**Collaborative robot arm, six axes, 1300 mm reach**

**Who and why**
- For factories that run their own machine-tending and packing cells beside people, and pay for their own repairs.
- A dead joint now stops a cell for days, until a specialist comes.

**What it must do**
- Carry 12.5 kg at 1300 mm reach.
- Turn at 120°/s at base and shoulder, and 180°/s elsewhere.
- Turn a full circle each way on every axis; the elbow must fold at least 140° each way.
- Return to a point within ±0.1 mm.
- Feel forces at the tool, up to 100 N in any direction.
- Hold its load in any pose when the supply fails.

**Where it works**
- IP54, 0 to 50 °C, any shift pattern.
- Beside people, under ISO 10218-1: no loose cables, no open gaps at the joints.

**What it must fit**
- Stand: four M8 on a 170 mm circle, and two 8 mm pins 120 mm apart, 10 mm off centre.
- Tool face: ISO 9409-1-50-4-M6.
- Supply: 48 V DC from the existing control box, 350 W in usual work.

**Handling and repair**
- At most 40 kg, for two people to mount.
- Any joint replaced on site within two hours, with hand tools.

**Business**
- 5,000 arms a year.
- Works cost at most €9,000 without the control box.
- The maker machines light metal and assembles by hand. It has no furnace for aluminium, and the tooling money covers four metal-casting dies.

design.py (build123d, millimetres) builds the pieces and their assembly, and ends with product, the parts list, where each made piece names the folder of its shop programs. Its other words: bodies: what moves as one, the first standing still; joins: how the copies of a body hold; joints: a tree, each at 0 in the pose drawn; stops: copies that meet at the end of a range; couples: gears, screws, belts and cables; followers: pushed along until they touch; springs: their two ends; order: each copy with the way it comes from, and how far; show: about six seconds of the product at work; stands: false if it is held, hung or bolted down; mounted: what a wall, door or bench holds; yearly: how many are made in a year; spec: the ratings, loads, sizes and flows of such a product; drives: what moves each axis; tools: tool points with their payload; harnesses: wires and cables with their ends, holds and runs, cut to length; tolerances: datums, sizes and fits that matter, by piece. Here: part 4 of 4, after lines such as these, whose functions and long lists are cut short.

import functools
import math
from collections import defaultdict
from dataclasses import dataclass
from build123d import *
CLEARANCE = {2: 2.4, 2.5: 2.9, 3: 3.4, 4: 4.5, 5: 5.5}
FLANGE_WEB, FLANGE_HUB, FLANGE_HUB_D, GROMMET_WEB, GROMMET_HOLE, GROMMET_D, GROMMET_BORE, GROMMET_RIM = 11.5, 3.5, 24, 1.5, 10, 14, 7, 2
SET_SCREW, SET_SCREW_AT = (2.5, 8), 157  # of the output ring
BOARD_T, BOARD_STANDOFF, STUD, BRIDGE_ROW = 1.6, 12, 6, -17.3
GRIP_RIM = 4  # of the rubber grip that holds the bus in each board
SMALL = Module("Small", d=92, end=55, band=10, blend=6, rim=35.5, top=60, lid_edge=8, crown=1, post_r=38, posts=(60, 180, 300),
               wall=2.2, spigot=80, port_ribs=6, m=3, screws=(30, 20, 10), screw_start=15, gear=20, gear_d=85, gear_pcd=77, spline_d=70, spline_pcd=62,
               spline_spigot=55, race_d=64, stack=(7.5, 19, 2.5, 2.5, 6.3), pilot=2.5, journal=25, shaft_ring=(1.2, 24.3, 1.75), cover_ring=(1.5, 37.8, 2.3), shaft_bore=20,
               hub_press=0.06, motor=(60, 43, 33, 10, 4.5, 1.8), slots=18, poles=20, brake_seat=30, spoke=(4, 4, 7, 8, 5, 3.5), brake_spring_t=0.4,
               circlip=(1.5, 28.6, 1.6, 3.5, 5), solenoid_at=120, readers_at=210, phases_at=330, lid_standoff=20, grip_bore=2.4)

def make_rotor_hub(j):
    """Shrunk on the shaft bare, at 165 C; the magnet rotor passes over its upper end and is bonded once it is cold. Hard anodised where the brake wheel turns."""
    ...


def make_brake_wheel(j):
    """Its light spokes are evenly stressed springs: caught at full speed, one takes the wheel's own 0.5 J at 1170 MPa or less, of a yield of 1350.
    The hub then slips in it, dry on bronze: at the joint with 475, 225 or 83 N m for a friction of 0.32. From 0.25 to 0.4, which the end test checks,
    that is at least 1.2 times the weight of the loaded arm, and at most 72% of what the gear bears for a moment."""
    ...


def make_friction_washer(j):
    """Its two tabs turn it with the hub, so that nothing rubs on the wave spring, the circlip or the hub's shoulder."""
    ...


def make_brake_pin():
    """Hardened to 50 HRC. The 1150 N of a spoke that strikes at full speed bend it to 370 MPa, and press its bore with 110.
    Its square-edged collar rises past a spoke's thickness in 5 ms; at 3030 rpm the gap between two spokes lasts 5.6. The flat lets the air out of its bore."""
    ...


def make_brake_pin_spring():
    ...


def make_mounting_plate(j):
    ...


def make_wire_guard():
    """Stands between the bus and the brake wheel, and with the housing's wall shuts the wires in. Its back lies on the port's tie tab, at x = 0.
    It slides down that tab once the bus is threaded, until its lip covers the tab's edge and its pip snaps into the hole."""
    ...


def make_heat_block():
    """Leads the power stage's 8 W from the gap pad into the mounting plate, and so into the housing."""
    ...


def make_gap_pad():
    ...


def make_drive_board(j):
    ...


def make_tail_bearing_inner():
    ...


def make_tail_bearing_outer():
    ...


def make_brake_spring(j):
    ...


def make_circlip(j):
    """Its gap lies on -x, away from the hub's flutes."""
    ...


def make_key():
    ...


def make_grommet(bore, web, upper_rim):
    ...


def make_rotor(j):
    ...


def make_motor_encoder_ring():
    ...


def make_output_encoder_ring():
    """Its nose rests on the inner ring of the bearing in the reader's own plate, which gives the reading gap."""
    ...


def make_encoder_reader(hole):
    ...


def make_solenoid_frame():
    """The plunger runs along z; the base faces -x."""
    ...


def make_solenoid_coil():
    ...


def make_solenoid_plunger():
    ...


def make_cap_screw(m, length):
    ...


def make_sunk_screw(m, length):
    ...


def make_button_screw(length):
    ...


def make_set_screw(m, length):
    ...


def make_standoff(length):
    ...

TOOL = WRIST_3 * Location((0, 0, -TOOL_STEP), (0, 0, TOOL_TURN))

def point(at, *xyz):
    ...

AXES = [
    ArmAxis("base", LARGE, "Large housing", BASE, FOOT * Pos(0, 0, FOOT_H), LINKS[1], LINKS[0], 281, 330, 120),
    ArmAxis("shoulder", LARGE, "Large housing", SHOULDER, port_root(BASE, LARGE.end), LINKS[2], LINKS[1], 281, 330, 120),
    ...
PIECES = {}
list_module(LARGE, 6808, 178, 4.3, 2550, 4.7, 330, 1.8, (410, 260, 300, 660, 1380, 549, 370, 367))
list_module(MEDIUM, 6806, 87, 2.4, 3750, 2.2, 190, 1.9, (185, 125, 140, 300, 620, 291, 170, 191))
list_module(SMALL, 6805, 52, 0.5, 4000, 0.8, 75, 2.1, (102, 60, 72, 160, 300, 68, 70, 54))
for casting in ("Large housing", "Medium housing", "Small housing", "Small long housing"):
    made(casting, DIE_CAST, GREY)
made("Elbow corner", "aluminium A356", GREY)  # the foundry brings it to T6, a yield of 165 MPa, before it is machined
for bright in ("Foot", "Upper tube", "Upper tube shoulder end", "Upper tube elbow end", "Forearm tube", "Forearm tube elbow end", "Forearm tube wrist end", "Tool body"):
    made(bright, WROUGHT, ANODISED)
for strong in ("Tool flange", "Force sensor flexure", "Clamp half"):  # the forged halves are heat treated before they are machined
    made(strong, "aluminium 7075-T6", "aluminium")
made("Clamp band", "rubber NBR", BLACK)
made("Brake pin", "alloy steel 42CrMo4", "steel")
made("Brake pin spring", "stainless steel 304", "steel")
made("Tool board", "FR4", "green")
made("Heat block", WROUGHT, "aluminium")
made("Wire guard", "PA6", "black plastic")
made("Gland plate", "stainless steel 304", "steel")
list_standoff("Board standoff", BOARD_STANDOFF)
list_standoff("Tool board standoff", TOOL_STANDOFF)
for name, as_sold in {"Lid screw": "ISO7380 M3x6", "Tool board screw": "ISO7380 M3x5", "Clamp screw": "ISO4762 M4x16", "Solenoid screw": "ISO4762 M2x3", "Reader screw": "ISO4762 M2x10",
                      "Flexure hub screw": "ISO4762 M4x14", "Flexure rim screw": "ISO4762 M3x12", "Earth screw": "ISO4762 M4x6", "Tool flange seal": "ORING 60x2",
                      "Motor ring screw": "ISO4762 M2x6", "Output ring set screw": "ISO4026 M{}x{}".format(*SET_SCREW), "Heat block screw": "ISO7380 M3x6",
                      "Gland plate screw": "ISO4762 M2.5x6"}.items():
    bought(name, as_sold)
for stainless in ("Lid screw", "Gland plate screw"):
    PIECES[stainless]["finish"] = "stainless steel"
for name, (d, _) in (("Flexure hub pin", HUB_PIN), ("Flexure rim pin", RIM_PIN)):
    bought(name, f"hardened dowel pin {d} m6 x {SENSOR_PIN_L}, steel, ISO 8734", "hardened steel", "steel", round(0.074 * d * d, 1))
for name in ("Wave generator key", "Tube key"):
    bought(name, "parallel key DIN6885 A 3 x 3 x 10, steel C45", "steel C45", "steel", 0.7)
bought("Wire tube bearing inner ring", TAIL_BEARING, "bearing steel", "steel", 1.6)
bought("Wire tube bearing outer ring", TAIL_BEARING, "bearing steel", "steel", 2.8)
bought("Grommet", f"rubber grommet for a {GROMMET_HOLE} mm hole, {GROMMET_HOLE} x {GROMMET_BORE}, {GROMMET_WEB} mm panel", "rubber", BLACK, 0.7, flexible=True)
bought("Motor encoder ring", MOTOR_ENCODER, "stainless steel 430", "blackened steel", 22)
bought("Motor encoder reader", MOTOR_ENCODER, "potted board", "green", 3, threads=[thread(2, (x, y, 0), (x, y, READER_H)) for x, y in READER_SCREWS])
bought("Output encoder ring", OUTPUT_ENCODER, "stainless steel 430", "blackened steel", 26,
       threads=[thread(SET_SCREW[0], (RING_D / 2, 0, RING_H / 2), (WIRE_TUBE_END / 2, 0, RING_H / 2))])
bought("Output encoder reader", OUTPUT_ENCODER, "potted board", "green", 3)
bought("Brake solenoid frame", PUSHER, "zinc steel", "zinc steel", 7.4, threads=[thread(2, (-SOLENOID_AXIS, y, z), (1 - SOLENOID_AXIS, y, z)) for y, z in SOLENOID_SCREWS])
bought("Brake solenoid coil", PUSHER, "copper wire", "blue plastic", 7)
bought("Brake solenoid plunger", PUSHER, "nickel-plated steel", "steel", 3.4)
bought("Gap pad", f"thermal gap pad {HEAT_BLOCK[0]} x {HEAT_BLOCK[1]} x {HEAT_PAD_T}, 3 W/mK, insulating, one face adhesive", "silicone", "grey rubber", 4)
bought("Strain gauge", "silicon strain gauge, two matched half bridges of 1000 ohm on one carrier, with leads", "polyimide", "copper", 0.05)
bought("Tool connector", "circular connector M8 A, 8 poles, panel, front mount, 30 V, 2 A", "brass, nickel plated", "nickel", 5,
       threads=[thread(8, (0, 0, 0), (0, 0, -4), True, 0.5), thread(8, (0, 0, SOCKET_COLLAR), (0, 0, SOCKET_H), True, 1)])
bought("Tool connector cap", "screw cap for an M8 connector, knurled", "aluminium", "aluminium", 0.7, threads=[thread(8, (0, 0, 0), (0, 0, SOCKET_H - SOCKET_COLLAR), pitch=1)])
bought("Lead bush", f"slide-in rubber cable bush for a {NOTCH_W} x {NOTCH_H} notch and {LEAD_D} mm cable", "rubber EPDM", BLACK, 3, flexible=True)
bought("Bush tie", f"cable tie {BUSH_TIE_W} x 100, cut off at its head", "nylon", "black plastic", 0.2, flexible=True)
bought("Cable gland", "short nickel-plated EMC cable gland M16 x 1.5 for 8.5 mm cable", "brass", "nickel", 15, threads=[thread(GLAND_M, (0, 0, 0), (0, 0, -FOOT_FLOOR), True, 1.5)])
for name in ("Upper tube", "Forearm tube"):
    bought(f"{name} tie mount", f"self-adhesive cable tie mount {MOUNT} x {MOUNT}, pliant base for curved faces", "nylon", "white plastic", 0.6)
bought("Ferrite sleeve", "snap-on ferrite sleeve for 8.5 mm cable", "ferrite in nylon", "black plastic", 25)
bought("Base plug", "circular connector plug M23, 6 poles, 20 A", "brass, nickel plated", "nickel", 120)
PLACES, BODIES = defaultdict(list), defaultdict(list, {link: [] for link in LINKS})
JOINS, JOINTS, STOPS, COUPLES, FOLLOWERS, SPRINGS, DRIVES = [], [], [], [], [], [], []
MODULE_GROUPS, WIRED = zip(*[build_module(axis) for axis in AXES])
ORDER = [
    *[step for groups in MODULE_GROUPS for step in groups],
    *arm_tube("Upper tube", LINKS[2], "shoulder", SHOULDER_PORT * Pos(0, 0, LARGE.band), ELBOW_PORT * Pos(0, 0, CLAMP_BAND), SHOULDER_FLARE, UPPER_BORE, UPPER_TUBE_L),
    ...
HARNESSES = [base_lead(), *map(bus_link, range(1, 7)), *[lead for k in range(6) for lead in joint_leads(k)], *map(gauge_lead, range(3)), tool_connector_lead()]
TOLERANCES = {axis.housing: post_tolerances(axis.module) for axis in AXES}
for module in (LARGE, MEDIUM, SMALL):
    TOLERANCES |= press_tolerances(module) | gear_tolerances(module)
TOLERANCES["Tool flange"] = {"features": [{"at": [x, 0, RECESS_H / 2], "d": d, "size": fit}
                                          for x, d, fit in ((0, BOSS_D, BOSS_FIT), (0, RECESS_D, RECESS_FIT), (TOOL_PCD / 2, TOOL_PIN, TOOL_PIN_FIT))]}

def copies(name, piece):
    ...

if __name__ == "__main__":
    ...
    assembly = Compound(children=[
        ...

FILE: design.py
        *copies("Small motor rotor", make_rotor(SMALL)),  # Small motor rotor
        *copies("Small rotor hub", make_rotor_hub(SMALL)),  # Small rotor hub
        *copies("Small brake wave spring", make_brake_spring(SMALL)),  # Small brake wave spring
        *copies("Small brake wheel", make_brake_wheel(SMALL)),  # Small brake wheel
        *copies("Small friction washer", make_friction_washer(SMALL)),  # Small friction washer
        *copies("Small circlip", make_circlip(SMALL)),  # Small circlip
        *copies("Small mounting plate", make_mounting_plate(SMALL)),  # Small mounting plate
        *copies("Small drive board", make_drive_board(SMALL)),  # Small drive board
        *copies("Small wire grip", make_grommet(SMALL.grip_bore, BOARD_T, GRIP_RIM)),  # Small wire grip
        *copies("Small lid standoff", make_standoff(SMALL.lid_standoff)),  # Small lid standoff
        *copies("Small gear screw", make_cap_screw(SMALL.m, SMALL.screws[0])),  # Small gear screw
        *copies("Small flange screw", make_cap_screw(SMALL.m, SMALL.screws[1])),  # Small flange screw
        *copies("Small link screw", make_sunk_screw(SMALL.m, SMALL.screws[2])),  # Small link screw
        *copies("Wave generator key", make_key()),  # Wave generator key
        *copies("Brake pin", make_brake_pin()),  # Brake pin
        *copies("Brake pin spring", make_brake_pin_spring()),  # Brake pin spring
        *copies("Brake solenoid frame", make_solenoid_frame()),  # Brake solenoid frame
        *copies("Brake solenoid coil", make_solenoid_coil()),  # Brake solenoid coil
        *copies("Brake solenoid plunger", make_solenoid_plunger()),  # Brake solenoid plunger
        *copies("Solenoid screw", make_cap_screw(2, 3)),  # Solenoid screw
        *copies("Motor encoder ring", make_motor_encoder_ring()),  # Motor encoder ring
        *copies("Motor ring screw", make_cap_screw(2, 6)),  # Motor ring screw
        *copies("Motor encoder reader", make_encoder_reader(2)),  # Motor encoder reader
        *copies("Output encoder ring", make_output_encoder_ring()),  # Output encoder ring
        *copies("Output ring set screw", make_set_screw(*SET_SCREW)),  # Output ring set screw
        *copies("Output encoder reader", make_encoder_reader(CLEARANCE[2])),  # Output encoder reader
        *copies("Reader screw", make_cap_screw(2, 10)),  # Reader screw
        *copies("Wire tube bearing inner ring", make_tail_bearing_inner()),  # Wire tube bearing inner ring
        *copies("Wire tube bearing outer ring", make_tail_bearing_outer()),  # Wire tube bearing outer ring
        *copies("Grommet", make_grommet(GROMMET_BORE, GROMMET_WEB, GROMMET_RIM)),  # Grommet
        *copies("Wire guard", make_wire_guard()),  # Wire guard
        *copies("Heat block", make_heat_block()),  # Heat block
        *copies("Heat block screw", make_button_screw(6)),  # Heat block screw
        *copies("Gap pad", make_gap_pad()),  # Gap pad
        *copies("Board standoff", make_standoff(BOARD_STANDOFF)),  # Board standoff
        *copies("Lid screw", make_button_screw(6)),  # Lid screw
    ])

product = {
    "name": "Six-axis collaborative robot arm, 1300 mm reach",
    "yearly": 5000,
    "pieces": PIECES,
    "bodies": dict(BODIES),
    "joins": JOINS,
    "joints": JOINTS,
    "stops": STOPS,
    "couples": COUPLES,
    "followers": FOLLOWERS,
    "springs": SPRINGS,
    "drives": DRIVES,
    "tools": [{"on": "Tool flange-1", "at": point(TOOL, 0, 0, 0), "payload_kg": 12.5}],
    "harnesses": HARNESSES,
    "tolerances": TOLERANCES,
    "order": ORDER,
    "stands": False,
    "mounted": ["Foot-1"],
    "show": [
        {"move": {"base": 20, "shoulder": -58, "elbow": 18, "wrist 1": -40, "wrist 3": 45}, "seconds": 1.5},
        {"move": {"shoulder": -35, "elbow": 15, "wrist 1": -20, "wrist 3": -180}, "seconds": 1.3},
        {"move": {"base": 130, "shoulder": -50, "elbow": 45, "wrist 1": -95, "wrist 2": 60, "wrist 3": 180}, "seconds": 2.2},
        {"move": {axis.name: 0 for axis in AXES}, "seconds": 1.6},
    ],
    "spec": {"grams": 33500, "volts": 48, "watts": 350, "ip": 54, "celsius": [0, 50], "mates": [["Foot-1", "PCD 170"], ["Tool flange-1", "PCD 50"]]},
}
